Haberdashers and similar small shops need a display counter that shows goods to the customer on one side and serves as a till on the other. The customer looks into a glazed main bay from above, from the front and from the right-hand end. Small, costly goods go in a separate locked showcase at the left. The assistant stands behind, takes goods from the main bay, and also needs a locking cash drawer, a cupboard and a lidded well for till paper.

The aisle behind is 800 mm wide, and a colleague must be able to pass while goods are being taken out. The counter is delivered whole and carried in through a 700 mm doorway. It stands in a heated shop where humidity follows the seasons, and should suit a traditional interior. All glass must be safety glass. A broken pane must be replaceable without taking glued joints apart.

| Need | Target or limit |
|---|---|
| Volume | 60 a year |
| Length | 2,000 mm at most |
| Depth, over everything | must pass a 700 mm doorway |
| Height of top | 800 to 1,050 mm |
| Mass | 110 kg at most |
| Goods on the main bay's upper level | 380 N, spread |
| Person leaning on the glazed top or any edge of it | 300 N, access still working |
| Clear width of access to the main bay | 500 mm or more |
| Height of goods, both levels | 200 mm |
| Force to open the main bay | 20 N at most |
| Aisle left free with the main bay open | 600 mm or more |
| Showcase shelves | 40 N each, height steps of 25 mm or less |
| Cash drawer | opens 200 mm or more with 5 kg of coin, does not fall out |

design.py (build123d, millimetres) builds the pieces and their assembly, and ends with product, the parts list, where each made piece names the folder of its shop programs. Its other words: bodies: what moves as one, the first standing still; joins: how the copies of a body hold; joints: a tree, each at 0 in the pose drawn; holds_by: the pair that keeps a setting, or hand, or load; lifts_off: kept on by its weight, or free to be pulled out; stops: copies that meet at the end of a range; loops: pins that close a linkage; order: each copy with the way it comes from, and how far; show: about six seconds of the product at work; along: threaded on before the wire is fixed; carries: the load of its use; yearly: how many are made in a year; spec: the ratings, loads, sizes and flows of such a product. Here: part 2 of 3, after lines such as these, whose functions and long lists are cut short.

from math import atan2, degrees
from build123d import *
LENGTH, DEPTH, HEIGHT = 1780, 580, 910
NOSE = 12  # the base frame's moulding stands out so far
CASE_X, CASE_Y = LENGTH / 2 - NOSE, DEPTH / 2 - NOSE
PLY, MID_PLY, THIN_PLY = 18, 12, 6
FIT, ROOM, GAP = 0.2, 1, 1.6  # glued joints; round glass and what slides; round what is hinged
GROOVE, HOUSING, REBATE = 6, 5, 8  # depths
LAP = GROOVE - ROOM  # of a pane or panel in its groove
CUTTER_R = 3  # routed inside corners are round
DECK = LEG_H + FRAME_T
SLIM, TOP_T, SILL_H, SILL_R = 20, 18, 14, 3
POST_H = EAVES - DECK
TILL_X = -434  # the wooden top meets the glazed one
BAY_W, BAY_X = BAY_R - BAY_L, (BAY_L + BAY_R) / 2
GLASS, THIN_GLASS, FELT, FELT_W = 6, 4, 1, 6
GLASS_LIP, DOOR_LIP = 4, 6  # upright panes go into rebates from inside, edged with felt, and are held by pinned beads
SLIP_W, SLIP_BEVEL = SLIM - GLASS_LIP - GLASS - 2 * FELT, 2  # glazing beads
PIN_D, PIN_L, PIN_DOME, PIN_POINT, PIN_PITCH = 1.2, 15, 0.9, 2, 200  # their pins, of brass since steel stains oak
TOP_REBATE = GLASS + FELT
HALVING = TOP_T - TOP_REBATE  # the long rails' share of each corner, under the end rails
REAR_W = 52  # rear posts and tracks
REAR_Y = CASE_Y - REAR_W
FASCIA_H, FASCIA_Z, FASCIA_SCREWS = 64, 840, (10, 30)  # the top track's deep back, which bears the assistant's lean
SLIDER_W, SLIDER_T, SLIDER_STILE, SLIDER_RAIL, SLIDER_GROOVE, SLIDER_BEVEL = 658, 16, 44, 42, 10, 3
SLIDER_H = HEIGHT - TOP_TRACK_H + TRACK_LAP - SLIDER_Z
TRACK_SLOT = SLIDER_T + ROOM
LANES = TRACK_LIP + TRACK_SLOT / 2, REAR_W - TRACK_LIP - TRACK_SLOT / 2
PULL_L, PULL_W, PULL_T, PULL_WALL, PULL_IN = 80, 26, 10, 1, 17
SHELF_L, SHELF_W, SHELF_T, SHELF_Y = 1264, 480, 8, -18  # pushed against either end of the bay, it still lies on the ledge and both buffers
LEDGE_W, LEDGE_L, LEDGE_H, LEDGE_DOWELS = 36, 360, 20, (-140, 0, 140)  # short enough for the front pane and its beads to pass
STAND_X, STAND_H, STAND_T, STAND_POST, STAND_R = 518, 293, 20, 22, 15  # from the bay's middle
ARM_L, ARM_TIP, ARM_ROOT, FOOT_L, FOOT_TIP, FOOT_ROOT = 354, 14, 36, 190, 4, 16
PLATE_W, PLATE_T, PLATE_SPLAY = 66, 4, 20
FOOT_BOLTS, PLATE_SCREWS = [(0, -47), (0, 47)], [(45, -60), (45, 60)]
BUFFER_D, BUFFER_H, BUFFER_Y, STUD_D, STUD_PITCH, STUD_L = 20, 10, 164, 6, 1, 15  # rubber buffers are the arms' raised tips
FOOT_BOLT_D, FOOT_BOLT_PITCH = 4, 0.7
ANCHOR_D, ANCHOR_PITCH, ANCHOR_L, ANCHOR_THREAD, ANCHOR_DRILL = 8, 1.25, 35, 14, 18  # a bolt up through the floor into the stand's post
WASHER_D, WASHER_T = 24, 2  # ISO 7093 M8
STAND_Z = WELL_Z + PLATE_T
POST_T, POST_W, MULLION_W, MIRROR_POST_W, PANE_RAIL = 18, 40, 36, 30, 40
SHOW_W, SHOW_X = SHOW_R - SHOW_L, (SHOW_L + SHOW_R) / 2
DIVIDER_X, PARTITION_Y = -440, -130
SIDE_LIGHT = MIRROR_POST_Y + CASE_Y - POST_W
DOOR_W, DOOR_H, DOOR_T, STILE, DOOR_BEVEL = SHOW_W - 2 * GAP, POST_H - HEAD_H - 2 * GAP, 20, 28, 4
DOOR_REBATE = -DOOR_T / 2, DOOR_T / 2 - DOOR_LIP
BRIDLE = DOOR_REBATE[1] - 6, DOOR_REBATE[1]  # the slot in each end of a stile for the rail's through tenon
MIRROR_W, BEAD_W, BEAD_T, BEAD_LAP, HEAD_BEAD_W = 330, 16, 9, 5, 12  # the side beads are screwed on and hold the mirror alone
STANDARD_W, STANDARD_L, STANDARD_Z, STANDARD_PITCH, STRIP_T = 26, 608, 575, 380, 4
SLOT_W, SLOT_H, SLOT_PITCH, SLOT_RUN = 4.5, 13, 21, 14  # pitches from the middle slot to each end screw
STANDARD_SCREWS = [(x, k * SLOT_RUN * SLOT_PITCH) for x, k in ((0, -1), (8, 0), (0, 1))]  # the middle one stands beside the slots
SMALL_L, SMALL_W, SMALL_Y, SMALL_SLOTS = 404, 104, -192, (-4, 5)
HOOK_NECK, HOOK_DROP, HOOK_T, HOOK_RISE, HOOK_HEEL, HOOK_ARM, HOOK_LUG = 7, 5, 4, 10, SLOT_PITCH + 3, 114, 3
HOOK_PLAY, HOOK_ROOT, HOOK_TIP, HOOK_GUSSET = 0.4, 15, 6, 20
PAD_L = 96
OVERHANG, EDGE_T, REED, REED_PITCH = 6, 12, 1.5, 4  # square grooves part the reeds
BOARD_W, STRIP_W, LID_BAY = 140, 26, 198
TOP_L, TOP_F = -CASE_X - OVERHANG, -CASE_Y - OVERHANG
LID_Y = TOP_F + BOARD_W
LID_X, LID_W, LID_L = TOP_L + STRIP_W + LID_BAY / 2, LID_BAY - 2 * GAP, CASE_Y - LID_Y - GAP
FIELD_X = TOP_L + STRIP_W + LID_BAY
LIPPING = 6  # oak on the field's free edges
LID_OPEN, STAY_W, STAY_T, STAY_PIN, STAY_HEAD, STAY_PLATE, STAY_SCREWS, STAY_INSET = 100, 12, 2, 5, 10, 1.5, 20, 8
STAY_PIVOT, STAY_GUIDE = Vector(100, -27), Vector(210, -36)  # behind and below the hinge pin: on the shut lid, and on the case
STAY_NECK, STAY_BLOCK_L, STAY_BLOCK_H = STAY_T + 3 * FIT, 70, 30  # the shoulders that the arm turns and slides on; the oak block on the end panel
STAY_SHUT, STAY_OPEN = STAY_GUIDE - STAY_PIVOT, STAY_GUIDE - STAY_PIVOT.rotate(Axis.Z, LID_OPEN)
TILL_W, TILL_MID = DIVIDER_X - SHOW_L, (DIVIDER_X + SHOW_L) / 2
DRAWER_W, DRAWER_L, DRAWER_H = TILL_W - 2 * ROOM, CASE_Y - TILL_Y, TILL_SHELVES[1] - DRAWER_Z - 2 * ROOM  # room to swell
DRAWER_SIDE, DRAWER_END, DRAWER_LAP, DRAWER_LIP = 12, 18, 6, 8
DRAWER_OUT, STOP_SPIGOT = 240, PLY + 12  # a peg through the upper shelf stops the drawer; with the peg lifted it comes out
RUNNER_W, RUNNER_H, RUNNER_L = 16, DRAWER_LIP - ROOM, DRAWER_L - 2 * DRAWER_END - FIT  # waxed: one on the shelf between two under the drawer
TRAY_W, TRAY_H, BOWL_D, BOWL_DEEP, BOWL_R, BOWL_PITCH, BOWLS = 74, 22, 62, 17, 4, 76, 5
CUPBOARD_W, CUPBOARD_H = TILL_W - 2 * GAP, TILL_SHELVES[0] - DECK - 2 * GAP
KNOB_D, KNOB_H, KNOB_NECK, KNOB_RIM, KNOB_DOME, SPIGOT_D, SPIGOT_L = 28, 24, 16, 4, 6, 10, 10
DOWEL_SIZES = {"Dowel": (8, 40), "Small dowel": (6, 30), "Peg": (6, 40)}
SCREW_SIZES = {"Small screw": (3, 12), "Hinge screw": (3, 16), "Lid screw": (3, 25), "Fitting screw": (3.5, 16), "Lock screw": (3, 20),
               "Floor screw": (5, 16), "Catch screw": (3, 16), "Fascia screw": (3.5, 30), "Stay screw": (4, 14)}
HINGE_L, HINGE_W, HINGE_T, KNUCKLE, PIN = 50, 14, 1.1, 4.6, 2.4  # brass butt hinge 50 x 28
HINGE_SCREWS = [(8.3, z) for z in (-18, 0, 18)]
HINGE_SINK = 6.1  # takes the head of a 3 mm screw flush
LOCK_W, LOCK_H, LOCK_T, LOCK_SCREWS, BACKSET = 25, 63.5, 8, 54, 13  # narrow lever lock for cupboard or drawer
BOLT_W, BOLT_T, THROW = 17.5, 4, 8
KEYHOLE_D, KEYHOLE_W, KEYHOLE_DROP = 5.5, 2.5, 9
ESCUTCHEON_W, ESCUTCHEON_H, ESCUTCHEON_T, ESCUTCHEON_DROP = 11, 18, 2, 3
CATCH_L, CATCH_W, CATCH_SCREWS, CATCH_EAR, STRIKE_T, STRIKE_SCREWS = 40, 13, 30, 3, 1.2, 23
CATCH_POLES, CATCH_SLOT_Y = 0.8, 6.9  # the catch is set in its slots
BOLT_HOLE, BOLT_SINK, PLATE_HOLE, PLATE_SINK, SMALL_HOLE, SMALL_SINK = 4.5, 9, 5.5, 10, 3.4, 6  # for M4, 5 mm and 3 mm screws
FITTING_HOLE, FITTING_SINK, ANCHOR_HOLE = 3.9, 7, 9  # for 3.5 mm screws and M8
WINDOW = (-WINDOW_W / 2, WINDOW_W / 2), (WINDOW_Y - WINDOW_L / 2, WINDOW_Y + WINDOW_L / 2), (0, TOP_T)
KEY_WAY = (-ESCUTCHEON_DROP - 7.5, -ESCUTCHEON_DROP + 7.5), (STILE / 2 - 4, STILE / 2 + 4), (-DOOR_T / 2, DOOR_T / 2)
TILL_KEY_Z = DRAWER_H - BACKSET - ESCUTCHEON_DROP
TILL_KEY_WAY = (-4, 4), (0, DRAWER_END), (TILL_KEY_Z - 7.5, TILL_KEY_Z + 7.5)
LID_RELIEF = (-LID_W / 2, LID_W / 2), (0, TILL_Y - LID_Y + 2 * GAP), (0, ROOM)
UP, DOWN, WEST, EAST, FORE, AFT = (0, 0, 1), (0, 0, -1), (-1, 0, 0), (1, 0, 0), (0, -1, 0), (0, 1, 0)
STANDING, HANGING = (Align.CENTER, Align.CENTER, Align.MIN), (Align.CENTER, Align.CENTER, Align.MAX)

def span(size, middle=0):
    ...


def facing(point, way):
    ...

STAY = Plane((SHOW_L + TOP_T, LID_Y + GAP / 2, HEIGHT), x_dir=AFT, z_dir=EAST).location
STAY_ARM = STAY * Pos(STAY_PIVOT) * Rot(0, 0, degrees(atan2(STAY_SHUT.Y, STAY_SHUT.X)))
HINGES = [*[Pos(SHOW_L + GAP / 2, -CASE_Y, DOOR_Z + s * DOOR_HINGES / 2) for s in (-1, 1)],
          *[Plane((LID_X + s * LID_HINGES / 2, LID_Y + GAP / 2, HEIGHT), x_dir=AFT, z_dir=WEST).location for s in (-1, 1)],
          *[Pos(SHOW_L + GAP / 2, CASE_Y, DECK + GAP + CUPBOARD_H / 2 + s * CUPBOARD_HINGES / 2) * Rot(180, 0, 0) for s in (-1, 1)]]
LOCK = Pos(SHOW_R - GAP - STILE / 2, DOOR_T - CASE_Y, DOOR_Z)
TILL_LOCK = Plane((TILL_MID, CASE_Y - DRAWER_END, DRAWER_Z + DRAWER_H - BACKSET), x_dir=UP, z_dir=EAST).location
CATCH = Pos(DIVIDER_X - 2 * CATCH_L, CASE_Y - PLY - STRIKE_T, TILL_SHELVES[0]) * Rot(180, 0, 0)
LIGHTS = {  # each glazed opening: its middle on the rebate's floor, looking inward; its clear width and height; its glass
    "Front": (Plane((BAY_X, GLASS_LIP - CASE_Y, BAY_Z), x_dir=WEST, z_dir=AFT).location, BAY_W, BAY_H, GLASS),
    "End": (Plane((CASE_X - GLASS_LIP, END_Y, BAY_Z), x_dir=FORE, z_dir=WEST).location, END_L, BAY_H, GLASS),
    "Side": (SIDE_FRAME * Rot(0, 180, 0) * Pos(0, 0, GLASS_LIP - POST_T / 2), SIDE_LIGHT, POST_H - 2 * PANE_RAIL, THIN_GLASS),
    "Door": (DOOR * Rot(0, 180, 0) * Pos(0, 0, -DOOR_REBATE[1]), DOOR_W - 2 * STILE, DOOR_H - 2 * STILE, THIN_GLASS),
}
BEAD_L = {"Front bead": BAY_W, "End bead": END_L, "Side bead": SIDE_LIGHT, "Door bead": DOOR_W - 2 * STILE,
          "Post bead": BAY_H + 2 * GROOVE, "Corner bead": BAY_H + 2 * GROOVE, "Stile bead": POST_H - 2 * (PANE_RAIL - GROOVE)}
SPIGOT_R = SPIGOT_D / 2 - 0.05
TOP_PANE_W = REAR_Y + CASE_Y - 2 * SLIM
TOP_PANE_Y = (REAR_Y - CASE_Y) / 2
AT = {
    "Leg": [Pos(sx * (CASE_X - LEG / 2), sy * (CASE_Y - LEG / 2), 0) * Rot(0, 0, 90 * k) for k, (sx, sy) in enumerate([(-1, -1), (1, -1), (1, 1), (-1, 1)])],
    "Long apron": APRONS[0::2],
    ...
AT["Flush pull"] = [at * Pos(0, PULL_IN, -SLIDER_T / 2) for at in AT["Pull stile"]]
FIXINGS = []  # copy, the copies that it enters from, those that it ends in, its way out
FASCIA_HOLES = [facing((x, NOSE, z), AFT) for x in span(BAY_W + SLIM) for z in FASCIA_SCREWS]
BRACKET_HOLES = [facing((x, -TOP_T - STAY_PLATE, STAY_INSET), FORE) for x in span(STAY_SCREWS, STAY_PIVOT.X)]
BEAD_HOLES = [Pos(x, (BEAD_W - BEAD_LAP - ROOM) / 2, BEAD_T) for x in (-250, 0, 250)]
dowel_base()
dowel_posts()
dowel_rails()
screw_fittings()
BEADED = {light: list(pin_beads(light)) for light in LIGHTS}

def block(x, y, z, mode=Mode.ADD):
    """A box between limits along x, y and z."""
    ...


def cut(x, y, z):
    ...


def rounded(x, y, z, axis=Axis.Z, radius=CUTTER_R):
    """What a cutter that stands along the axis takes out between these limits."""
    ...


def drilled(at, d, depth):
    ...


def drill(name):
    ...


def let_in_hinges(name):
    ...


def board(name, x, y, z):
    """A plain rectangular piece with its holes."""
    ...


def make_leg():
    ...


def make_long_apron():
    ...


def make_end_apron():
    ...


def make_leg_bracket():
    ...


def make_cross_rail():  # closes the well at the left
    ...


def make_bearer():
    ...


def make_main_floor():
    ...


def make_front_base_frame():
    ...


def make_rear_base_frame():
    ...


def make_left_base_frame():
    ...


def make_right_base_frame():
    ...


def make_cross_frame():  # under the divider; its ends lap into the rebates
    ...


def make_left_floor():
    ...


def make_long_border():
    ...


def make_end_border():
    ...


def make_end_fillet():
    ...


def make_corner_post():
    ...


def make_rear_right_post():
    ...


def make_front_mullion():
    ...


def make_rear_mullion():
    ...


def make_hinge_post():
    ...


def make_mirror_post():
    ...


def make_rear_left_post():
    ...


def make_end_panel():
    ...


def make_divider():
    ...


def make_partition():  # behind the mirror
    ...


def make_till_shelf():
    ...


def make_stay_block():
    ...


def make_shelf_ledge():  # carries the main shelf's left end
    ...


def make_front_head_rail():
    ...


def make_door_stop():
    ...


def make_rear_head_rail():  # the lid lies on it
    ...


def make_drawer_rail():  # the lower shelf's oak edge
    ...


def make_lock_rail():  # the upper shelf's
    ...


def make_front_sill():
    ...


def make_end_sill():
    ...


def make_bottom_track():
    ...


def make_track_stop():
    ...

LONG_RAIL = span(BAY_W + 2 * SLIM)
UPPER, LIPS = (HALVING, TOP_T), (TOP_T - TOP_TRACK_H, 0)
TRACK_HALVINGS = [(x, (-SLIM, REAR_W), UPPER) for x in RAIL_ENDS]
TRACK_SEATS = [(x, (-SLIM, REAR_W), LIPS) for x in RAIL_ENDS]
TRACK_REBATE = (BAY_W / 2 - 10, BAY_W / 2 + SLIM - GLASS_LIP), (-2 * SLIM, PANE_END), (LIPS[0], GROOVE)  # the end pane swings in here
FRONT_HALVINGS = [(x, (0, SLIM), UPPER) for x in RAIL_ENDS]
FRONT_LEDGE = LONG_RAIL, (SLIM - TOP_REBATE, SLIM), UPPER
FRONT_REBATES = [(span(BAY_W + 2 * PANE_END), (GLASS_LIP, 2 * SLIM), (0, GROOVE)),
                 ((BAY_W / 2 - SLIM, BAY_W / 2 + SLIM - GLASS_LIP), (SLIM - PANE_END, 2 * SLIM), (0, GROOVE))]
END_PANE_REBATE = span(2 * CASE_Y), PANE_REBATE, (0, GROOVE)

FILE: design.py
def make_top_track():
    """Its ends lie on the rear posts."""
    with BuildPart() as track:
        block(LONG_RAIL, (-SLIM, REAR_W), (0, TOP_T))
        block(LONG_RAIL, (0, REAR_W), LIPS)
        cut(LONG_RAIL, (-SLIM, TOP_REBATE - SLIM), UPPER)
        for lane in LANES:  # deep enough to lift a door out of the bottom track
            cut(LONG_RAIL, span(TRACK_SLOT, lane), LIPS)
        for waste in TRACK_HALVINGS + TRACK_SEATS:
            cut(*waste)
        add(rounded(*TRACK_REBATE), mode=Mode.SUBTRACT)
        drill("Top track")
    return track.part

def make_track_fascia():
    with BuildPart() as fascia:
        block(LONG_RAIL, (0, NOSE), (0, FASCIA_H))
        with Locations(*FASCIA_HOLES):
            CounterSinkHole(FITTING_HOLE / 2, FITTING_SINK / 2, counter_sink_angle=90)
    return fascia.part


def make_front_top_rail():
    with BuildPart() as rail:
        block(LONG_RAIL, (0, SLIM), (0, TOP_T))
        for waste in (FRONT_LEDGE, *FRONT_HALVINGS):
            cut(*waste)
        add([rounded(*rebate) for rebate in FRONT_REBATES], mode=Mode.SUBTRACT)
        drill("Front top rail")
    return rail.part


def stopped_rebate(front):
    return (front * (CASE_Y - SLIM + TOP_REBATE), -front * (REAR_Y - SLIM + TOP_REBATE)), (SLIM - TOP_REBATE, 2 * SLIM), UPPER


def end_halvings(front):
    return [((s * (CASE_Y - long), s * CASE_Y), (0, SLIM), (0, HALVING)) for s, long in ((front, SLIM), (-front, REAR_W + SLIM))]


def end_top_rail(name, front):
    with BuildPart() as rail:
        block(span(2 * CASE_Y), (0, SLIM), (0, TOP_T))
        add(rounded(*stopped_rebate(front)), mode=Mode.SUBTRACT)
        for waste in end_halvings(front):
            cut(*waste)
        drill(name)
    return rail.part


def make_left_top_rail():
    return end_top_rail("Left top rail", 1)


def make_right_top_rail():
    with BuildPart() as rail:
        add(end_top_rail("Right top rail", -1))
        cut(*END_PANE_REBATE)
    return rail.part


def glazing_bead(name):
    """The corner bead is square, with a notch for the post, and holds both panes."""
    length, back = span(BEAD_L[name] - FIT), GROOVE - SLIP_W if name == "Corner bead" else 0
    with BuildPart() as strip:
        block(length, (back, GROOVE), (0, SLIP_W))
        chamfer(strip.edges().group_by(Axis.Z)[-1].sort_by(Axis.Y)[-1], SLIP_BEVEL)
        if back:
            cut(length, (back, 0), (0, -back))
    return strip.part


def make_front_bead():
    return glazing_bead("Front bead")


def make_end_bead():
    return glazing_bead("End bead")


def make_post_bead():
    return glazing_bead("Post bead")


def make_corner_bead():
    return glazing_bead("Corner bead")


def make_stile_bead():
    return glazing_bead("Stile bead")


def make_side_bead():
    return glazing_bead("Side bead")


def make_door_bead():
    return glazing_bead("Door bead")

# Wooden top
REEDS = [span(REED, TOP_T - k * REED_PITCH) for k in (1, 2)]
EDGE_CUTS = [(OVERHANG, (0, TOP_T - EDGE_T)), *[(REED, z) for z in REEDS]]  # how far in, and at what height


def make_top_board():
    length = 0, TILL_X - TOP_L
    with BuildPart() as top:
        block(length, (0, BOARD_W), (0, TOP_T))
        for deep, z in EDGE_CUTS:
            cut(length, (0, deep), z)
            cut((0, deep), (0, BOARD_W), z)
        let_in_hinges("Top board")
        drill("Top board")
    return top.part


def make_top_strip():
    length = 0, CASE_Y - LID_Y
    with BuildPart() as strip:
        block((0, STRIP_W), length, (0, TOP_T))
        for deep, z in EDGE_CUTS:
            cut((0, deep), length, z)
        drill("Top strip")
    return strip.part


def make_top_field():
    return board("Top field", (0, TILL_X - FIELD_X - LIPPING), (0, CASE_Y - LID_Y - LIPPING), (0, TOP_T))


def make_side_lipping():
    return board("Side lipping", (0, LIPPING), (0, CASE_Y - LID_Y), (0, TOP_T))


def make_rear_lipping():
    return board("Rear lipping", (0, TILL_X - FIELD_X - LIPPING), (0, LIPPING), (0, TOP_T))


def make_lid():
    with BuildPart() as lid:
        block(span(LID_W), (0, LID_L), (0, TOP_T))
        add(rounded(*WINDOW), mode=Mode.SUBTRACT)
        cut(*LID_RELIEF)  # clears the partition beside the hinges
        let_in_hinges("Lid")
        drill("Lid")
    return lid.part

# Doors. A member lies along x, with its outer edge on y = 0 and its face toward +z
PANEL_SLOT = span(THIN_PLY + FIT)


def member(length, width, thick, slot, deep, bevel=0):
    with BuildPart() as bar:
        block(span(length), (0, width), span(thick))
        if bevel:
            chamfer(bar.edges().group_by(Axis.Z)[-1].sort_by(Axis.Y)[-1], bevel)
        cut(span(length), (width - deep, width), slot)
    return bar.part


def stile(length, width, thick, slot, deep, bevel, rail):
    """Its bevel stops at the rails."""
    with BuildPart() as bar:
        add(member(length, width, thick, slot, deep))
        with BuildSketch(Plane.XY.offset(thick / 2)):
            with Locations((0, width + 1)):
                SlotCenterToCenter(length - 2 * rail, 2 * (bevel + 1))
        extrude(amount=-bevel - 0.5, taper=45, mode=Mode.SUBTRACT)
    return bar.part


def cheeks(between, width, thick, slot, deep):
    """What is cut away above and below the two tenons."""
    return [((s * between / 2, s * (between / 2 + deep - FIT)), (0, width), z)
            for z in ((slot[1] - FIT / 2, thick / 2), (-thick / 2, slot[0] + FIT / 2)) for s in (-1, 1)]


def tenoned_rail(between, width, thick, slot, deep, bevel=0):
    with BuildPart() as rail:
        add(member(between + 2 * (deep - FIT), width, thick, slot, deep, bevel))
        for cheek in cheeks(between, width, thick, slot, deep):
            cut(*cheek)
    return rail.part


SLIDER_RAIL_SIZES = SLIDER_W - 2 * SLIDER_STILE, SLIDER_RAIL, SLIDER_T, PANEL_SLOT, SLIDER_GROOVE
PANE_RAIL_L, PANE_RAIL_LIP = SIDE_LIGHT + 2 * (GROOVE - FIT), POST_T / 2 - GLASS_LIP
PANE_RAIL_LAPS = [((s * SIDE_LIGHT / 2, s * PANE_RAIL_L / 2), (0, PANE_RAIL), (PANE_RAIL_LIP, POST_T / 2)) for s in (-1, 1)]
DOOR_SECTION = STILE, DOOR_T, DOOR_REBATE, GROOVE
DOOR_SLOTS = [((s * (DOOR_H / 2 - STILE + GROOVE), s * DOOR_H / 2), (0, STILE), BRIDLE) for s in (-1, 1)]
DOOR_CHEEKS = [((s * (DOOR_W / 2 - long), s * DOOR_W / 2), (0, STILE), z)  # the back shoulder reaches into the stile's rebate
               for long, z in ((STILE, (BRIDLE[1] - FIT / 2, DOOR_T / 2)), (STILE - GROOVE, (-DOOR_T / 2, BRIDLE[0] + FIT / 2))) for s in (-1, 1)]


def make_pane_rail():
    with BuildPart() as rail:
        add(member(PANE_RAIL_L, PANE_RAIL, POST_T, (-POST_T / 2, PANE_RAIL_LIP), GROOVE))
        for lap in PANE_RAIL_LAPS:  # its ends lie in the posts' rebates
            cut(*lap)
    return rail.part


def door_stile(name):
    with BuildPart() as bar:
        add(stile(DOOR_H, *DOOR_SECTION, DOOR_BEVEL, STILE))
        for slot in DOOR_SLOTS:
            cut(*slot)
        drill(name)
    return bar.part


def make_hinge_stile():
    with BuildPart() as bar:
        add(door_stile("Hinge stile"))
        let_in_hinges("Hinge stile")
    return bar.part


def make_lock_stile():
    with BuildPart() as bar:
        add(door_stile("Lock stile"))
        add(rounded(*KEY_WAY), mode=Mode.SUBTRACT)
        with BuildSketch(Plane.XY.offset(DOOR_T / 2)):
            with Locations((-ESCUTCHEON_DROP, STILE / 2)):
                SlotOverall(ESCUTCHEON_H + FIT, ESCUTCHEON_W + FIT)
        extrude(amount=-ESCUTCHEON_T, mode=Mode.SUBTRACT)
    return bar.part


def make_door_rail():
    with BuildPart() as rail:
        add(member(DOOR_W, *DOOR_SECTION, DOOR_BEVEL))
        for cheek in DOOR_CHEEKS:
            cut(*cheek)
    return rail.part


def keyhole():
    with BuildSketch() as hole:
        Circle(KEYHOLE_D / 2)
        Rectangle(KEYHOLE_W, KEYHOLE_DROP, align=(Align.CENTER, Align.MAX))
    return hole.sketch


def escutcheon_outline():
    with BuildSketch() as outline:
        with Locations((0, -ESCUTCHEON_DROP)):
            SlotOverall(ESCUTCHEON_H, ESCUTCHEON_W, rotation=90)
        add(keyhole(), mode=Mode.SUBTRACT)
    return outline.sketch


def make_escutcheon():
    with BuildPart() as plate:
        with BuildSketch(Plane.XZ):
            add(escutcheon_outline())
        extrude(amount=-ESCUTCHEON_T)
    return plate.part


def make_meeting_stile():
    return stile(SLIDER_H, SLIDER_STILE, SLIDER_T, PANEL_SLOT, SLIDER_GROOVE, SLIDER_BEVEL, SLIDER_RAIL)


def make_pull_stile():
    with BuildPart() as bar:
        add(make_meeting_stile())
        with BuildSketch(Plane.XY.offset(-SLIDER_T / 2)):
            with Locations((0, PULL_IN)):
                SlotOverall(PULL_L, PULL_W)
        extrude(amount=PULL_T, mode=Mode.SUBTRACT)
    return bar.part


def make_slider_rail():
    return tenoned_rail(*SLIDER_RAIL_SIZES, SLIDER_BEVEL)


def door_panel(name, width, height):
    lap = SLIDER_GROOVE - ROOM
    return board(name, span(width - 2 * (SLIDER_STILE - lap)), span(height - 2 * (SLIDER_RAIL - lap)), span(THIN_PLY))


def make_slider_panel():
    return door_panel("Slider panel", SLIDER_W, SLIDER_H)


def bead(length, width, thick):
    with BuildPart() as strip:
        block(span(length), (0, width), (0, thick))
        fillet(strip.edges().group_by(Axis.Z)[-1].sort_by(Axis.Y)[-1], 3)
    return strip.part


def make_mirror_bead():
    length = POST_H - HEAD_BEAD_W
    with BuildPart() as strip:
        add(bead(length, BEAD_W, BEAD_T))
        cut(span(length), (BEAD_W - BEAD_LAP - ROOM, BEAD_W), (0, THIN_GLASS + FIT))
        with Locations(*BEAD_HOLES):
            CounterSinkHole(SMALL_HOLE / 2, SMALL_SINK / 2, counter_sink_angle=90)
    return strip.part


def make_head_bead():  # closes the showcase above the mirror, under the lid's hinges
    with BuildPart() as strip:
        add(Pos((SHOW_W - TILL_W) / 2, 0, 0) * bead(TILL_W - 2 * FIT, HEAD_BEAD_W, PARTITION_Y - LID_Y + 4))
    return strip.part


# Cupboard and cash drawer
CUPBOARD_SECTION = PLY, PANEL_SLOT, SLIDER_GROOVE
CUPBOARD_RAIL_SIZES = CUPBOARD_W - 2 * SLIDER_STILE, SLIDER_RAIL, *CUPBOARD_SECTION


def make_cupboard_stile():
    with BuildPart() as bar:
        add(member(CUPBOARD_H, SLIDER_STILE, *CUPBOARD_SECTION))
        let_in_hinges("Cupboard stile")
        drill("Cupboard stile")
    return bar.part


def make_knob_stile():
    with BuildPart() as bar:
        add(member(CUPBOARD_H, SLIDER_STILE, *CUPBOARD_SECTION))
        drill("Knob stile")
    return bar.part


def make_cupboard_rail():
    with BuildPart() as rail:
        add(tenoned_rail(*CUPBOARD_RAIL_SIZES))
        drill("Cupboard rail")
    return rail.part


def make_cupboard_panel():
    return door_panel("Cupboard panel", CUPBOARD_W, CUPBOARD_H)


RUNNER_NOTCH = span(RUNNER_W + ROOM), (0, DRAWER_END), (0, DRAWER_LIP)
DRAWER_SLOT = DRAWER_LIP, DRAWER_LIP + THIN_PLY + FIT
DRAWER_REBATES = [((s * (DRAWER_W / 2 - DRAWER_SIDE), s * DRAWER_W / 2), (DRAWER_LAP, DRAWER_END), (0, DRAWER_H)) for s in (-1, 1)]


def drawer_end(name):
    with BuildPart() as end:
        block(span(DRAWER_W), (0, DRAWER_END), (0, DRAWER_H))
        cut(span(DRAWER_W), (DRAWER_END - HOUSING, DRAWER_END), DRAWER_SLOT)
        for rebate in DRAWER_REBATES:
            cut(*rebate)
        drill(name)
    return end.part


def make_drawer_front():
    with BuildPart() as end:
        add(drawer_end("Drawer front"))
        add(rounded(*TILL_KEY_WAY, Axis.Y), mode=Mode.SUBTRACT)
        with BuildSketch(Plane.XZ):
            with Locations((0, TILL_KEY_Z)):
                SlotOverall(ESCUTCHEON_H + FIT, ESCUTCHEON_W + FIT, rotation=90)
        extrude(amount=-ESCUTCHEON_T, mode=Mode.SUBTRACT)
    return end.part


def make_drawer_back():
    with BuildPart() as end:
        add(drawer_end("Drawer back"))
        cut(*RUNNER_NOTCH)
    return end.part


def make_drawer_side():
    length = span(DRAWER_L - 2 * DRAWER_LAP)
    with BuildPart() as wall:
        block(length, (0, DRAWER_SIDE), (0, DRAWER_H))
        cut(length, (DRAWER_SIDE - HOUSING, DRAWER_SIDE), DRAWER_SLOT)
    return wall.part


def make_drawer_bottom():
    lap = HOUSING - 0.5
    return board("Drawer bottom", span(DRAWER_W - 2 * (DRAWER_SIDE - lap)), span(DRAWER_L - 2 * (DRAWER_END - lap)), (0, THIN_PLY))


def make_drawer_runner():
    return board("Drawer runner", span(RUNNER_W), span(RUNNER_L), (0, RUNNER_H))


def make_coin_tray():
    with BuildPart() as tray:
        block(span(DRAWER_W - 2 * (DRAWER_SIDE + ROOM)), span(TRAY_W), (0, TRAY_H))
        with Locations((0, 0, TRAY_H)), GridLocations(BOWL_PITCH, 0, BOWLS, 1):
            Hole(BOWL_D / 2, BOWL_DEEP)
        fillet(tray.edges().filter_by(GeomType.CIRCLE).group_by(Axis.Z)[0], BOWL_R)
    return tray.part


KNOB_FLARE = (KNOB_D - KNOB_NECK) / 2
KNOB_SHOULDER = KNOB_H - KNOB_DOME - KNOB_RIM


def make_knob(spigot=SPIGOT_L):
    with BuildPart() as knob:
        with BuildSketch(Plane.XZ):
            with BuildLine():
                Polyline((0, KNOB_H), (0, -spigot), (SPIGOT_R, -spigot), (SPIGOT_R, 0), (KNOB_NECK / 2, 0), (KNOB_NECK / 2, KNOB_SHOULDER - KNOB_FLARE))
                TangentArc((KNOB_NECK / 2, KNOB_SHOULDER - KNOB_FLARE), (KNOB_D / 2, KNOB_SHOULDER), tangent=(0, 1))
                Line((KNOB_D / 2, KNOB_SHOULDER), (KNOB_D / 2, KNOB_H - KNOB_DOME))
                TangentArc((KNOB_D / 2, KNOB_H - KNOB_DOME), (KNOB_D / 2 - KNOB_DOME, KNOB_H), tangent=(0, 1))
                Line((KNOB_D / 2 - KNOB_DOME, KNOB_H), (0, KNOB_H))
            make_face()
        revolve(axis=Axis.Z)
    return knob.part


def make_stop_peg():
    return make_knob(STOP_SPIGOT)


# Steel shelf fittings
def stand_outline():
    half = [(FOOT_L / 2, 0), (FOOT_L / 2, FOOT_TIP), (STAND_POST / 2, FOOT_ROOT),
            (STAND_POST / 2, STAND_H - ARM_ROOT), (ARM_L / 2, STAND_H - ARM_TIP), (ARM_L / 2, STAND_H)]
    with BuildSketch() as outline:
        Polygon(*half, *[(-y, z) for y, z in reversed(half)], align=None)
        fillet([v for v in outline.vertices() if abs(v.X) < STAND_POST], STAND_R)
        fillet([v for v in outline.vertices() if abs(v.X) > BUFFER_Y], 2)
    return outline.sketch


def make_stand():
    with BuildPart() as stand:
        with BuildSketch(Plane.YZ):
            add(stand_outline())
        extrude(amount=STAND_T / 2, both=True)
        with Locations(*FOOT_BOLTS):
            Hole(FOOT_BOLT_D / 2, FOOT_ROOT)  # tapped M4
        with Locations(*[(0, s * BUFFER_Y, STAND_H) for s in (-1, 1)]):
            Hole(STUD_D / 2, ARM_ROOT)  # tapped M6
        drilled(Rot(180, 0, 0), round(ANCHOR_D - ANCHOR_PITCH, 1), ANCHOR_DRILL)
        Hole(ANCHOR_D / 2, ANCHOR_THREAD)  # tapped M8
    return stand.part


def plate_outline():
    half = [(-STAND_T / 2, FOOT_L / 2), (STAND_T / 2, FOOT_L / 2), (PLATE_W - STAND_T / 2, FOOT_L / 2 - PLATE_SPLAY)]
    with BuildSketch() as outline:
        Polygon(*[(x, -y) for x, y in half], *reversed(half), align=None)
        fillet(outline.vertices().group_by(Axis.X)[-1], 2)
    return outline.sketch


def make_foot_plate():
    with BuildPart() as plate:
        with BuildSketch():
            add(plate_outline())
        extrude(amount=-PLATE_T)
        with Locations(*PLATE_SCREWS):
            CounterSinkHole(PLATE_HOLE / 2, PLATE_SINK / 2, counter_sink_angle=90)
        with Locations(*[facing((x, y, -PLATE_T), DOWN) for x, y in FOOT_BOLTS]):
            CounterSinkHole(BOLT_HOLE / 2, BOLT_SINK / 2, counter_sink_angle=90)
        Hole(ANCHOR_HOLE / 2)
    return plate.part


def standard_outline():
    with BuildSketch() as outline:
        RectangleRounded(STANDARD_W, STANDARD_L, 2)
        with Locations(*[(0, k * SLOT_PITCH) for k in range(1 - SLOT_RUN, SLOT_RUN)]):
            Rectangle(SLOT_W, SLOT_H, mode=Mode.SUBTRACT)
    return outline.sketch


def make_standard():
    with BuildPart() as strip:
        with BuildSketch(Plane.XZ):
            add(standard_outline())
        extrude(amount=-STRIP_T)
        with Locations(*[facing((x, 0, z), FORE) for x, z in STANDARD_SCREWS]):
            CounterSinkHole(FITTING_HOLE / 2, FITTING_SINK / 2, counter_sink_angle=90)
    return strip.part


def shelf_bracket_outline():
    """The neck lies on the slot's lower edge, the hook hangs behind the standard and the heel bears on its face below the next slot."""
    throat, back, tip, top = STRIP_T + HOOK_PLAY, STRIP_T + HOOK_T, -HOOK_ARM, HOOK_RISE
    with BuildSketch() as outline:
        Polygon((0, -HOOK_HEEL), (0, 0), (throat, 0), (throat, -HOOK_DROP), (back, -HOOK_DROP), (back, HOOK_NECK), (0, HOOK_NECK), (0, top),
                (tip + HOOK_LUG, top), (tip + HOOK_LUG, top + HOOK_LUG + FELT), (tip, top + HOOK_LUG + FELT), (tip, top - HOOK_TIP),
                (-HOOK_GUSSET, top - HOOK_ROOT), (-HOOK_T, -HOOK_HEEL), align=None)
        fillet(outline.vertices().group_by(Axis.X)[0], 1)
        fillet([v for v in outline.vertices() if round(v.X) == -HOOK_GUSSET], HOOK_ROOT)
    return outline.sketch


def make_shelf_bracket():
    with BuildPart() as bracket:
        with BuildSketch(Plane.YZ):
            add(shelf_bracket_outline())
        extrude(amount=STRIP_T / 2, both=True)
    return bracket.part


# Bought: glass, felt and fittings
def slab(length, width, thick, radius=0):
    with BuildPart() as sheet:
        block(span(length), span(width), (0, thick))
        if radius:
            fillet(sheet.edges().filter_by(Axis.Z), radius)
    return sheet.part


PANES = {  # length, width, thickness, and radius of the corners
    "Top pane": (BAY_W + 2 * (TOP_REBATE - ROOM), TOP_PANE_W + 2 * (TOP_REBATE - ROOM), GLASS, CUTTER_R),
    **{f"{light} pane": (round(w) + 2 * LAP, round(h) + 2 * LAP, t, 0) for light, (at, w, h, t) in LIGHTS.items()},
    "Mirror": (MIRROR_W, POST_H - HEAD_BEAD_W - ROOM, THIN_GLASS, 0),
    "Main shelf": (SHELF_L, SHELF_W, SHELF_T, 3),
    "Small shelf": (SMALL_L, SMALL_W, GLASS, 2),
}
FELTS = {"Long felt": (BAY_W, FELT_W, FELT), "Short felt": (FELT_W, TOP_PANE_W, FELT), "Bracket felt": (STRIP_T, PAD_L, FELT),
         "Ledge felt": (LEDGE_W, LEDGE_L, FELT)}


def felt_edging(light):
    """Folded round the edge of a pane."""
    width, height, thick, _ = PANES[f"{light} pane"]
    with BuildPart() as edging:
        block(span(width + 2 * FELT), span(height + 2 * FELT), (0, thick + 2 * FELT))
        fillet(edging.edges(), FELT)
        cut(span(width), span(height), (FELT, thick + FELT))
        cut(span(width - 2 * LAP), span(height - 2 * LAP), (0, thick + 2 * FELT))
    return edging.part


def make_glazing_nail():
    with BuildPart() as nail:
        with BuildSketch(Plane.XZ):
            with BuildLine():
                Polyline((0, PIN_DOME), (0, -PIN_L), (0.05 * PIN_D, -PIN_L), (PIN_D / 2, PIN_POINT - PIN_L), (PIN_D / 2, 0), (PIN_D, 0))
                TangentArc((0, PIN_DOME), (PIN_D, 0), tangent=(1, 0))
            make_face()
        revolve(axis=Axis.Z)
    return nail.part


def hinge_leaf(s, knuckles):
    """Shut, with the pin along z."""
    plate, pitch = (s * KNUCKLE / 2, s * (KNUCKLE / 2 - HINGE_T)), HINGE_L / 5
    with BuildPart() as leaf:
        block(plate, (KNUCKLE / 2 + FIT, HINGE_W), span(HINGE_L))
        for k in knuckles:
            wide = pitch - 0.15 * (abs(k) < 2)
            block(plate, (0, HINGE_W), span(wide, k * pitch))
            with Locations((0, 0, k * pitch)):
                Cylinder(KNUCKLE / 2, wide)
        with Locations(*[facing((plate[1], y, z), (-s, 0, 0)) for y, z in HINGE_SCREWS]):
            CounterSinkHole(FITTING_HOLE / 2, HINGE_SINK / 2, counter_sink_angle=90)
        if s < 0:
            Cylinder(PIN / 2, HINGE_L)
        else:
            Hole(PIN / 2 + 0.03)
    return leaf.part

def make_stay_bracket():
    wide = span(STAY_SCREWS + 12, STAY_PIVOT.X)
    with BuildPart() as bracket:
        block(wide, (STAY_PIVOT.Y - STAY_W / 2, -TOP_T), (-STAY_PLATE, 0))
        block(wide, (-TOP_T - STAY_PLATE, -TOP_T), (0, STAY_SCREWS))
        with Locations(*BRACKET_HOLES):
            CounterSinkHole(SMALL_HOLE / 2, SMALL_SINK / 2, STAY_PLATE, counter_sink_angle=90)
        with Locations(STAY_PIVOT):  # the rivet that carries the arm
            Cylinder(STAY_PIN / 2, STAY_NECK, align=STANDING)
            with Locations((0, 0, STAY_NECK)):
                Cylinder(STAY_HEAD / 2, STAY_PLATE, align=STANDING)
    return bracket.part


def make_stay_arm():
    """The end of its slot meets the screw when the lid leans just past upright."""
    near, far = STAY_SHUT.length - STAY_PIN, STAY_OPEN.length - FIT / 2
    with BuildPart() as arm:
        with BuildSketch(Plane.XY.offset((STAY_NECK - STAY_T) / 2)):
            SlotCenterPoint(((far + 2) / 2, 0), (0, 0), STAY_W)
            SlotCenterPoint(((near + far) / 2, 0), (far, 0), STAY_PIN + FIT, mode=Mode.SUBTRACT)
            Circle((STAY_PIN + FIT / 2) / 2, mode=Mode.SUBTRACT)
        extrude(amount=STAY_T)
    return arm.part


def make_stay_screw(d, length):
    """Its shoulder seats on the wood and leaves the arm free."""
    top = STAY_NECK + 3
    with BuildPart() as body:
        with BuildSketch(Plane.XZ):
            Polygon((0, top), (0, -length), (0.04 * d, -length), (d / 2, 1.2 * d - length), (d / 2, 0), (STAY_PIN / 2, 0), (STAY_PIN / 2, STAY_NECK),
                    (STAY_HEAD / 2, STAY_NECK), (STAY_HEAD / 2, top), align=None)
        revolve(axis=Axis.Z)
        fillet(body.edges().group_by(Axis.Z)[-1].filter_by(GeomType.CIRCLE), d / 2)
        cut(span(STAY_HEAD), span(d / 5), (top - 1.5, top))
    return body.part

def make_lock_case():
    with BuildPart() as case:
        block((BACKSET - LOCK_W, BACKSET), (0, LOCK_T), span(LOCK_H))
        cut((BACKSET - 2 * THROW, BACKSET), span(BOLT_T + FIT, LOCK_T / 2), span(BOLT_W + FIT))
        with BuildSketch(Plane.XZ):
            add([keyhole(), keyhole().rotate(Axis.Z, -90)])  # upright in a door and in a drawer
        extrude(amount=-LOCK_T / 2, mode=Mode.SUBTRACT)
        with Locations(*[facing((0, LOCK_T, z), AFT) for z in span(LOCK_SCREWS)]):
            CounterSinkHole(SMALL_HOLE / 2, SMALL_SINK / 2, counter_sink_angle=90)
    return case.part


def make_lock_bolt():
    with BuildPart() as bolt:
        block((BACKSET - 2 * THROW, BACKSET), span(BOLT_T, LOCK_T / 2), span(BOLT_W))
        chamfer(bolt.edges().group_by(Axis.X)[-1], 0.5)
    return bolt.part


def make_key():
    with BuildPart() as key:
        with BuildSketch():
            Circle(10)
            Circle(7, mode=Mode.SUBTRACT)
        extrude(amount=2, both=True)
        with Locations(facing((30, 0, 0), EAST)):
            Cylinder(1.9, 44)
        block((46, 51), (0, KEYHOLE_DROP - 1), span(2))
    return key.part


def make_catch():
    with BuildPart() as catch:
        block(span(CATCH_L), (CATCH_POLES, CATCH_W), (0, CATCH_EAR))
        block(span(CATCH_L / 2), (CATCH_POLES, CATCH_W), (0, CATCH_W))
        block(span(16), (0, CATCH_POLES), span(9, CATCH_W / 2))
        with BuildSketch():
            with Locations(*[(x, CATCH_SLOT_Y) for x in span(CATCH_SCREWS)]):
                SlotOverall(6, 3.5, rotation=90)
        extrude(amount=CATCH_EAR, mode=Mode.SUBTRACT)
    return catch.part


def make_strike():
    with BuildPart() as strike:
        add(rounded(span(30), (-STRIKE_T, 0), span(12, CATCH_W / 2), Axis.Y, 2))
        with Locations(*[facing((x, 0, CATCH_W / 2), AFT) for x in span(STRIKE_SCREWS)]):
            CounterSinkHole(SMALL_HOLE / 2, SMALL_SINK / 2, counter_sink_angle=90)
    return strike.part


def make_flush_pull():
    with BuildPart() as pull:
        for less, deep, mode in ((FIT / 2, PULL_T, Mode.ADD), (2 * PULL_WALL, PULL_T - PULL_WALL, Mode.SUBTRACT)):
            with BuildSketch():
                SlotOverall(PULL_L - less, PULL_W - less)
            extrude(amount=deep, mode=mode)
    return pull.part


def make_buffer():
    with BuildPart() as buffer:
        Cone(BUFFER_D / 2, 0.42 * BUFFER_D, BUFFER_H, align=STANDING)
        fillet(buffer.edges().group_by(Axis.Z)[-1], 1)
        Hole(BUFFER_D / 2 - 1, 1.5)
    return buffer.part


def make_buffer_stud():
    with BuildPart() as stud:
        Cylinder(BUFFER_D / 2 - 1, 1.5, align=STANDING)
        Cylinder(STUD_D / 2, STUD_L, align=HANGING)
    return stud.part


def make_dowel(d, length):
    with BuildPart() as pin:
        Cylinder(d / 2 - 0.03, length, align=STANDING)
        chamfer(pin.edges().filter_by(GeomType.CIRCLE), 1)
    return pin.part


def make_wood_screw(d, length):
    with BuildPart() as body:
        with BuildSketch(Plane.XZ):
            Polygon((0, 0), (0, -length), (0.04 * d, -length), (d / 2, 1.2 * d - length), (d / 2, -d / 2), (d, 0), align=None)
        revolve(axis=Axis.Z)
        cut(span(2 * d), span(d / 5), (-d / 4, 0))
    return body.part


def make_pan_screw(d, length):
    with BuildPart() as body:
        with BuildSketch(Plane.XZ):
            Polygon((0, 0.75 * d), (0, -length), (0.04 * d, -length), (d / 2, 1.2 * d - length), (d / 2, 0), (d, 0), (d, 0.75 * d), align=None)
        revolve(axis=Axis.Z)
        fillet(body.edges().group_by(Axis.Z)[-1].filter_by(GeomType.CIRCLE), d / 2)
        cut(span(2 * d), span(d / 5), (0.4 * d, d))
    return body.part


def make_floor_bolt():  # ISO 4017 M8 x 35
    with BuildPart() as body:
        with BuildSketch():
            RegularPolygon(6.5, 6, major_radius=False)
        extrude(amount=5.3)
        Cylinder(ANCHOR_D / 2, ANCHOR_L, align=HANGING)
    return body.part


def make_floor_washer():
    with BuildPart() as washer:
        Cylinder(WASHER_D / 2, WASHER_T, align=STANDING)
        Hole(ANCHOR_D / 2 + 0.2)
    return washer.part


def make_foot_bolt():  # ISO 10642 M4 x 12
    with BuildPart() as body:
        with BuildSketch(Plane.XZ):
            Polygon((0, 0), (0, -12), (FOOT_BOLT_D / 2, -12), (FOOT_BOLT_D / 2, -2.48), (4.48, 0), align=None)
        revolve(axis=Axis.Z)
        with BuildSketch():
            RegularPolygon(1.25, 6, major_radius=False)
        extrude(amount=-1.8, mode=Mode.SUBTRACT)
    return body.part


def copies(name, piece):
    return [at * piece for at in AT[name]]


if __name__ == "__main__":
    glass = {name: slab(*sizes) for name, sizes in PANES.items()}
    felt = {name: slab(*sizes) for name, sizes in FELTS.items()}
    fixed_leaf, moving_leaf = hinge_leaf(-1, (-2, 0, 2)), hinge_leaf(1, (-1, 1))
    lock_case, lock_bolt = make_lock_case(), make_lock_bolt()
    assembly = Compound(children=[
        *copies("Leg", make_leg()),  # Leg
        *copies("Long apron", make_long_apron()),  # Long apron
        *copies("End apron", make_end_apron()),  # End apron
        *copies("Leg bracket", make_leg_bracket()),  # Leg bracket
        *copies("Cross rail", make_cross_rail()),  # Cross rail
        *copies("Bearer", make_bearer()),  # Bearer
        *copies("Main floor", make_main_floor()),  # Main floor
        *copies("Front base frame", make_front_base_frame()),  # Front base frame
        *copies("Right base frame", make_right_base_frame()),  # Right base frame
        *copies("Rear base frame", make_rear_base_frame()),  # Rear base frame
        *copies("Left base frame", make_left_base_frame()),  # Left base frame
        *copies("Cross frame", make_cross_frame()),  # Cross frame
        *copies("Left floor", make_left_floor()),  # Left floor
        *copies("Long border", make_long_border()),  # Long border
        *copies("End border", make_end_border()),  # End border
        *copies("End fillet", make_end_fillet()),  # End fillet
        *copies("Corner post", make_corner_post()),  # Corner post
        *copies("Rear right post", make_rear_right_post()),  # Rear right post
        *copies("Front mullion", make_front_mullion()),  # Front mullion
        *copies("Rear mullion", make_rear_mullion()),  # Rear mullion
        *copies("Hinge post", make_hinge_post()),  # Hinge post
        *copies("Mirror post", make_mirror_post()),  # Mirror post
        *copies("Rear left post", make_rear_left_post()),  # Rear left post
        *copies("Pane rail", make_pane_rail()),  # Pane rail
        *copies("End panel", make_end_panel()),  # End panel
        *copies("Divider", make_divider()),  # Divider
        *copies("Partition", make_partition()),  # Partition
        *copies("Till shelf", make_till_shelf()),  # Till shelf
        *copies("Drawer rail", make_drawer_rail()),  # Drawer rail
        *copies("Lock rail", make_lock_rail()),  # Lock rail
        *copies("Stay block", make_stay_block()),  # Stay block
        *copies("Shelf ledge", make_shelf_ledge()),  # Shelf ledge
        *copies("Front head rail", make_front_head_rail()),  # Front head rail
        *copies("Rear head rail", make_rear_head_rail()),  # Rear head rail
        *copies("Door stop", make_door_stop()),  # Door stop
        *copies("Front sill", make_front_sill()),  # Front sill
        *copies("End sill", make_end_sill()),  # End sill
        *copies("Bottom track", make_bottom_track()),  # Bottom track
        *copies("Track stop", make_track_stop()),  # Track stop
        *copies("Top track", make_top_track()),  # Top track
        *copies("Track fascia", make_track_fascia()),  # Track fascia
        *copies("Front top rail", make_front_top_rail()),  # Front top rail
        *copies("Right top rail", make_right_top_rail()),  # Right top rail
        *copies("Left top rail", make_left_top_rail()),  # Left top rail
        *copies("Top board", make_top_board()),  # Top board
        *copies("Top strip", make_top_strip()),  # Top strip
        *copies("Top field", make_top_field()),  # Top field
        *copies("Side lipping", make_side_lipping()),  # Side lipping
        *copies("Rear lipping", make_rear_lipping()),  # Rear lipping
        *copies("Lid", make_lid()),  # Lid
        *copies("Hinge stile", make_hinge_stile()),  # Hinge stile
        *copies("Lock stile", make_lock_stile()),  # Lock stile
        *copies("Door rail", make_door_rail()),  # Door rail
        *copies("Escutcheon", make_escutcheon()),  # Escutcheon
        *copies("Pull stile", make_pull_stile()),  # Pull stile
        *copies("Meeting stile", make_meeting_stile()),  # Meeting stile
        *copies("Slider rail", make_slider_rail()),  # Slider rail
        *copies("Slider panel", make_slider_panel()),  # Slider panel
        *copies("Mirror bead", make_mirror_bead()),  # Mirror bead
        *copies("Head bead", make_head_bead()),  # Head bead
        *copies("Front bead", make_front_bead()),  # Front bead
        *copies("End bead", make_end_bead()),  # End bead
        *copies("Post bead", make_post_bead()),  # Post bead
        *copies("Corner bead", make_corner_bead()),  # Corner bead
        *copies("Stile bead", make_stile_bead()),  # Stile bead
        *copies("Side bead", make_side_bead()),  # Side bead
        *copies("Door bead", make_door_bead()),  # Door bead
        *copies("Cupboard stile", make_cupboard_stile()),  # Cupboard stile
        *copies("Knob stile", make_knob_stile()),  # Knob stile
        *copies("Cupboard rail", make_cupboard_rail()),  # Cupboard rail
        *copies("Cupboard panel", make_cupboard_panel()),  # Cupboard panel
        *copies("Drawer front", make_drawer_front()),  # Drawer front
        *copies("Drawer back", make_drawer_back()),  # Drawer back
        *copies("Drawer side", make_drawer_side()),  # Drawer side
        *copies("Drawer bottom", make_drawer_bottom()),  # Drawer bottom
        *copies("Drawer runner", make_drawer_runner()),  # Drawer runner
        *copies("Coin tray", make_coin_tray()),  # Coin tray
        *copies("Stop peg", make_stop_peg()),  # Stop peg
        *copies("Knob", make_knob()),  # Knob
        *copies("Stand", make_stand()),  # Stand
        *copies("Foot plate", make_foot_plate()),  # Foot plate
        *copies("Standard", make_standard()),  # Standard
        *copies("Shelf bracket", make_shelf_bracket()),  # Shelf bracket
        Pos(BAY_X, TOP_PANE_Y, HEIGHT - GLASS) * glass["Top pane"],  # Top pane-1
        LIGHTS["Front"][0] * Pos(0, 0, FELT) * glass["Front pane"],  # Front pane-1
        LIGHTS["End"][0] * Pos(0, 0, FELT) * glass["End pane"],  # End pane-1
        LIGHTS["Side"][0] * Pos(0, 0, FELT) * glass["Side pane"],  # Side pane-1
        LIGHTS["Door"][0] * Pos(0, 0, FELT) * glass["Door pane"],  # Door pane-1
        LIGHTS["Front"][0] * felt_edging("Front"),  # Front edging-1
        LIGHTS["End"][0] * felt_edging("End"),  # End edging-1
        LIGHTS["Side"][0] * felt_edging("Side"),  # Side edging-1
        LIGHTS["Door"][0] * felt_edging("Door"),  # Door edging-1
        Pos(SHOW_X, PARTITION_Y, DECK + PANES["Mirror"][1] / 2) * Rot(90, 0, 0) * glass["Mirror"],  # Mirror-1
        Pos(BAY_X, SHELF_Y, STAND_Z + STAND_H + BUFFER_H) * glass["Main shelf"],  # Main shelf-1
        *copies("Small shelf", glass["Small shelf"]),  # Small shelf
        *copies("Long felt", felt["Long felt"]),  # Long felt
        *copies("Short felt", felt["Short felt"]),  # Short felt
        *copies("Bracket felt", felt["Bracket felt"]),  # Bracket felt
        *copies("Ledge felt", felt["Ledge felt"]),  # Ledge felt
        *[at * fixed_leaf for at in HINGES],  # Fixed leaf
        *[at * moving_leaf for at in HINGES],  # Moving leaf
        STAY * make_stay_bracket(),  # Stay bracket-1
        STAY_ARM * make_stay_arm(),  # Stay arm-1
        *[at * lock_case for at in (LOCK, TILL_LOCK)],  # Lock case
        *[at * lock_bolt for at in (LOCK, TILL_LOCK)],  # Lock bolt
        Pos(TILL_MID, 0, DECK + 2) * make_key(),  # Key-1
        CATCH * make_catch(),  # Catch-1
        CATCH * make_strike(),  # Strike-1
        *copies("Flush pull", make_flush_pull()),  # Flush pull
        *copies("Buffer", make_buffer()),  # Buffer
        *copies("Buffer", make_buffer_stud()),  # Buffer stud
        *copies("Foot bolt", make_foot_bolt()),  # Foot bolt
        *copies("Floor washer", make_floor_washer()),  # Floor washer
        *copies("Floor bolt", make_floor_bolt()),  # Floor bolt
        *copies("Dowel", make_dowel(*DOWEL_SIZES["Dowel"])),  # Dowel
        *copies("Small dowel", make_dowel(*DOWEL_SIZES["Small dowel"])),  # Small dowel
        *copies("Peg", make_dowel(*DOWEL_SIZES["Peg"])),  # Peg
        *copies("Glazing nail", make_glazing_nail()),  # Glazing nail
        *copies("Small screw", make_wood_screw(*SCREW_SIZES["Small screw"])),  # Small screw
        *copies("Hinge screw", make_wood_screw(*SCREW_SIZES["Hinge screw"])),  # Hinge screw
        *copies("Lid screw", make_wood_screw(*SCREW_SIZES["Lid screw"])),  # Lid screw
        *copies("Fascia screw", make_wood_screw(*SCREW_SIZES["Fascia screw"])),  # Fascia screw
        *copies("Fitting screw", make_wood_screw(*SCREW_SIZES["Fitting screw"])),  # Fitting screw
        *copies("Stay screw", make_stay_screw(*SCREW_SIZES["Stay screw"])),  # Stay screw
        *copies("Catch screw", make_pan_screw(*SCREW_SIZES["Catch screw"])),  # Catch screw
        *copies("Lock screw", make_wood_screw(*SCREW_SIZES["Lock screw"])),  # Lock screw
        *copies("Floor screw", make_wood_screw(*SCREW_SIZES["Floor screw"])),  # Floor screw
    ])


# What is made of what
PLYWOOD = ["Main floor", "Left floor", "End panel", "Divider", "Partition", "Till shelf", "Top field", "Slider panel", "Cupboard panel", "Drawer bottom"]
STEEL = {"Stand": "mild steel S235", "Foot plate": "mild steel S235", "Standard": "structural steel S355", "Shelf bracket": "structural steel S355"}
BRONZED = "#4a3420 paint"
HINGE = {"bought": "cabinet butt 50 x 28, bronzed brass, fixed pin, 4 kg a pair", "material": "brass", "finish": BRONZED}
LID_STAY = {"bought": "sliding lid stay 250, brass, riveted to its lid bracket", "material": "brass", "finish": "brass"}
LEVER_LOCK = {"bought": "narrow lever cupboard lock 63.5 x 25, backset 13, bolt 17.5, throw 8, keyed alike", "material": "brass", "finish": "brass"}
MAGNET = {"bought": "magnetic cupboard catch, 40 long, with strike, 3 kg"}
BUFFER = {"bought": "rubber shelf buffer 20 x 10 on an M6 x 15 stud, 17 kg"}

BOUGHT = {
    **{name: {"bought": f"toughened glass {x:g} x {y:g} x {t}, ground to +0/-1, edges polished", "material": "glass", "finish": "clear"} for name, (x, y, t, r) in PANES.items()},
    **{name: {"bought": f"self-adhesive felt strip {min(x, y):g} x {t}, {max(x, y):g} long", "material": "felt", "finish": "#a9824f felt"} for name, (x, y, t) in FELTS.items()},
    **{name: {"bought": f"beech dowel pin {d} x {length}", "material": "beech", "finish": "beech"} for name, (d, length) in DOWEL_SIZES.items()},
    **{name: {"bought": f"WOOD {d}x{length}", "material": "brass", "finish": "brass"} for name, (d, length) in SCREW_SIZES.items()},
    **{f"{light} edging": {"bought": f"self-adhesive felt glazing tape {t + 2 * GROOVE} x {FELT}, {2 * (w + h + 4 * GROOVE):.0f} long",
                           "material": "felt", "finish": "#a9824f felt"} for light, (at, w, h, t) in LIGHTS.items()},
    "Peg": {"bought": "oak dowel pin {} x {}".format(*DOWEL_SIZES["Peg"]), "material": "oak", "finish": "oak"},
    "Glazing nail": {"bought": f"brass nail {PIN_D} x {PIN_L}, round head {2 * PIN_D}", "material": "brass", "finish": "brass", "grams": 0.153},
    "Stay bracket": LID_STAY, "Stay arm": LID_STAY,
    "Stay screw": {"bought": "pan-head shoulder wood screw 4 x 14, shoulder 5 x 2.6", "material": "brass", "finish": "brass",
                   "threads": [{"male": True, "d": 4, "pitch": -1.8, "from": [0, 0, 0], "to": [0, 0, -14]}]},
    "Catch screw": {"bought": "pan-head wood screw 3 x 16", "material": "brass", "finish": "brass",
                    "threads": [{"male": True, "d": 3, "pitch": -1.35, "from": [0, 0, 0], "to": [0, 0, -16]}]},
    "Mirror": {"bought": "silvered glass {:g} x {:g} x {}, safety backed".format(*PANES["Mirror"]), "material": "glass", "finish": "chrome"},
    "Fixed leaf": {**HINGE, "grams": 10.5}, "Moving leaf": {**HINGE, "grams": 7.5},
    "Lock case": {**LEVER_LOCK, "grams": 55}, "Lock bolt": LEVER_LOCK,
    "Key": {"bought": "key for the lever cupboard lock", "material": "mild steel", "finish": "nickel plated"},
    "Catch": {**MAGNET, "material": "abs", "finish": "brown plastic", "grams": 10.7},
    "Strike": {**MAGNET, "material": "mild steel", "finish": "zinc steel"},
    "Flush pull": {"bought": f"oblong brass flush pull {PULL_L} x {PULL_W} x {PULL_T}", "material": "brass", "finish": "brass"},
    "Buffer": {**BUFFER, "material": "rubber", "finish": "black rubber"},
    "Buffer stud": {**BUFFER, "material": "zinc steel", "finish": "zinc steel",
                    "threads": [{"male": True, "d": STUD_D, "pitch": STUD_PITCH, "from": [0, 0, 0], "to": [0, 0, -STUD_L]}]},
    "Foot bolt": {"bought": "ISO10642 M4x12"},
    "Floor bolt": {"bought": "ISO4017 M8x35"},
    "Floor washer": {"bought": "large washer ISO7093 M8, 24 x 2, zinc steel", "material": "mild steel", "finish": "zinc steel"},
}
STUFF = {**{name: ("plywood", "oak") for name in PLYWOOD},  # the plywood is bought with oak veneer
         **{name: (grade, "blackened steel") for name, grade in STEEL.items()}, "Escutcheon": ("brass C260", BRONZED)}
MADE = {name: dict(zip(("material", "finish"), STUFF.get(name, ("oak", "oak"))), folder=name.lower().replace(" ", "_"))
        for name in AT if name not in BOUGHT}


def each(name, *numbers):
    return [f"{name}-{n}" for n in numbers]


def with_fixings(*body):
    return [*body, *[copy for copy, upper, lower, way in FIXINGS if lower[0] in body]]

BODIES = {
    "case": [],
    "front door": with_fixings("Hinge stile-1", "Lock stile-1", *each("Door rail", 1, 2), "Door pane-1", "Door edging-1", *BEADED["Door"],
                               "Escutcheon-1", "Lock case-1", *each("Moving leaf", 1, 2)),
    "bolt": ["Lock bolt-1"],
    **{f"{hand} slider": [f"Pull stile-{k}", f"Meeting stile-{k}", *each("Slider rail", 2 * k - 1, 2 * k), f"Slider panel-{k}", f"Flush pull-{k}"]
       for k, hand in ((1, "left"), (2, "right"))},
    "lid": with_fixings("Lid-1", "Stay bracket-1", *each("Moving leaf", 3, 4)),
    "stay": ["Stay arm-1"],
    "cupboard door": with_fixings("Cupboard stile-1", "Knob stile-1", *each("Cupboard rail", 1, 2), "Cupboard panel-1", "Knob-2", "Strike-1",
                                  *each("Moving leaf", 5, 6)),
    "drawer": with_fixings("Drawer front-1", "Drawer back-1", *each("Drawer side", 1, 2), "Drawer bottom-1", *each("Drawer runner", 2, 3),
                           "Coin tray-1", "Knob-1", "Escutcheon-2", "Lock case-2"),
    "till bolt": ["Lock bolt-2"],
}
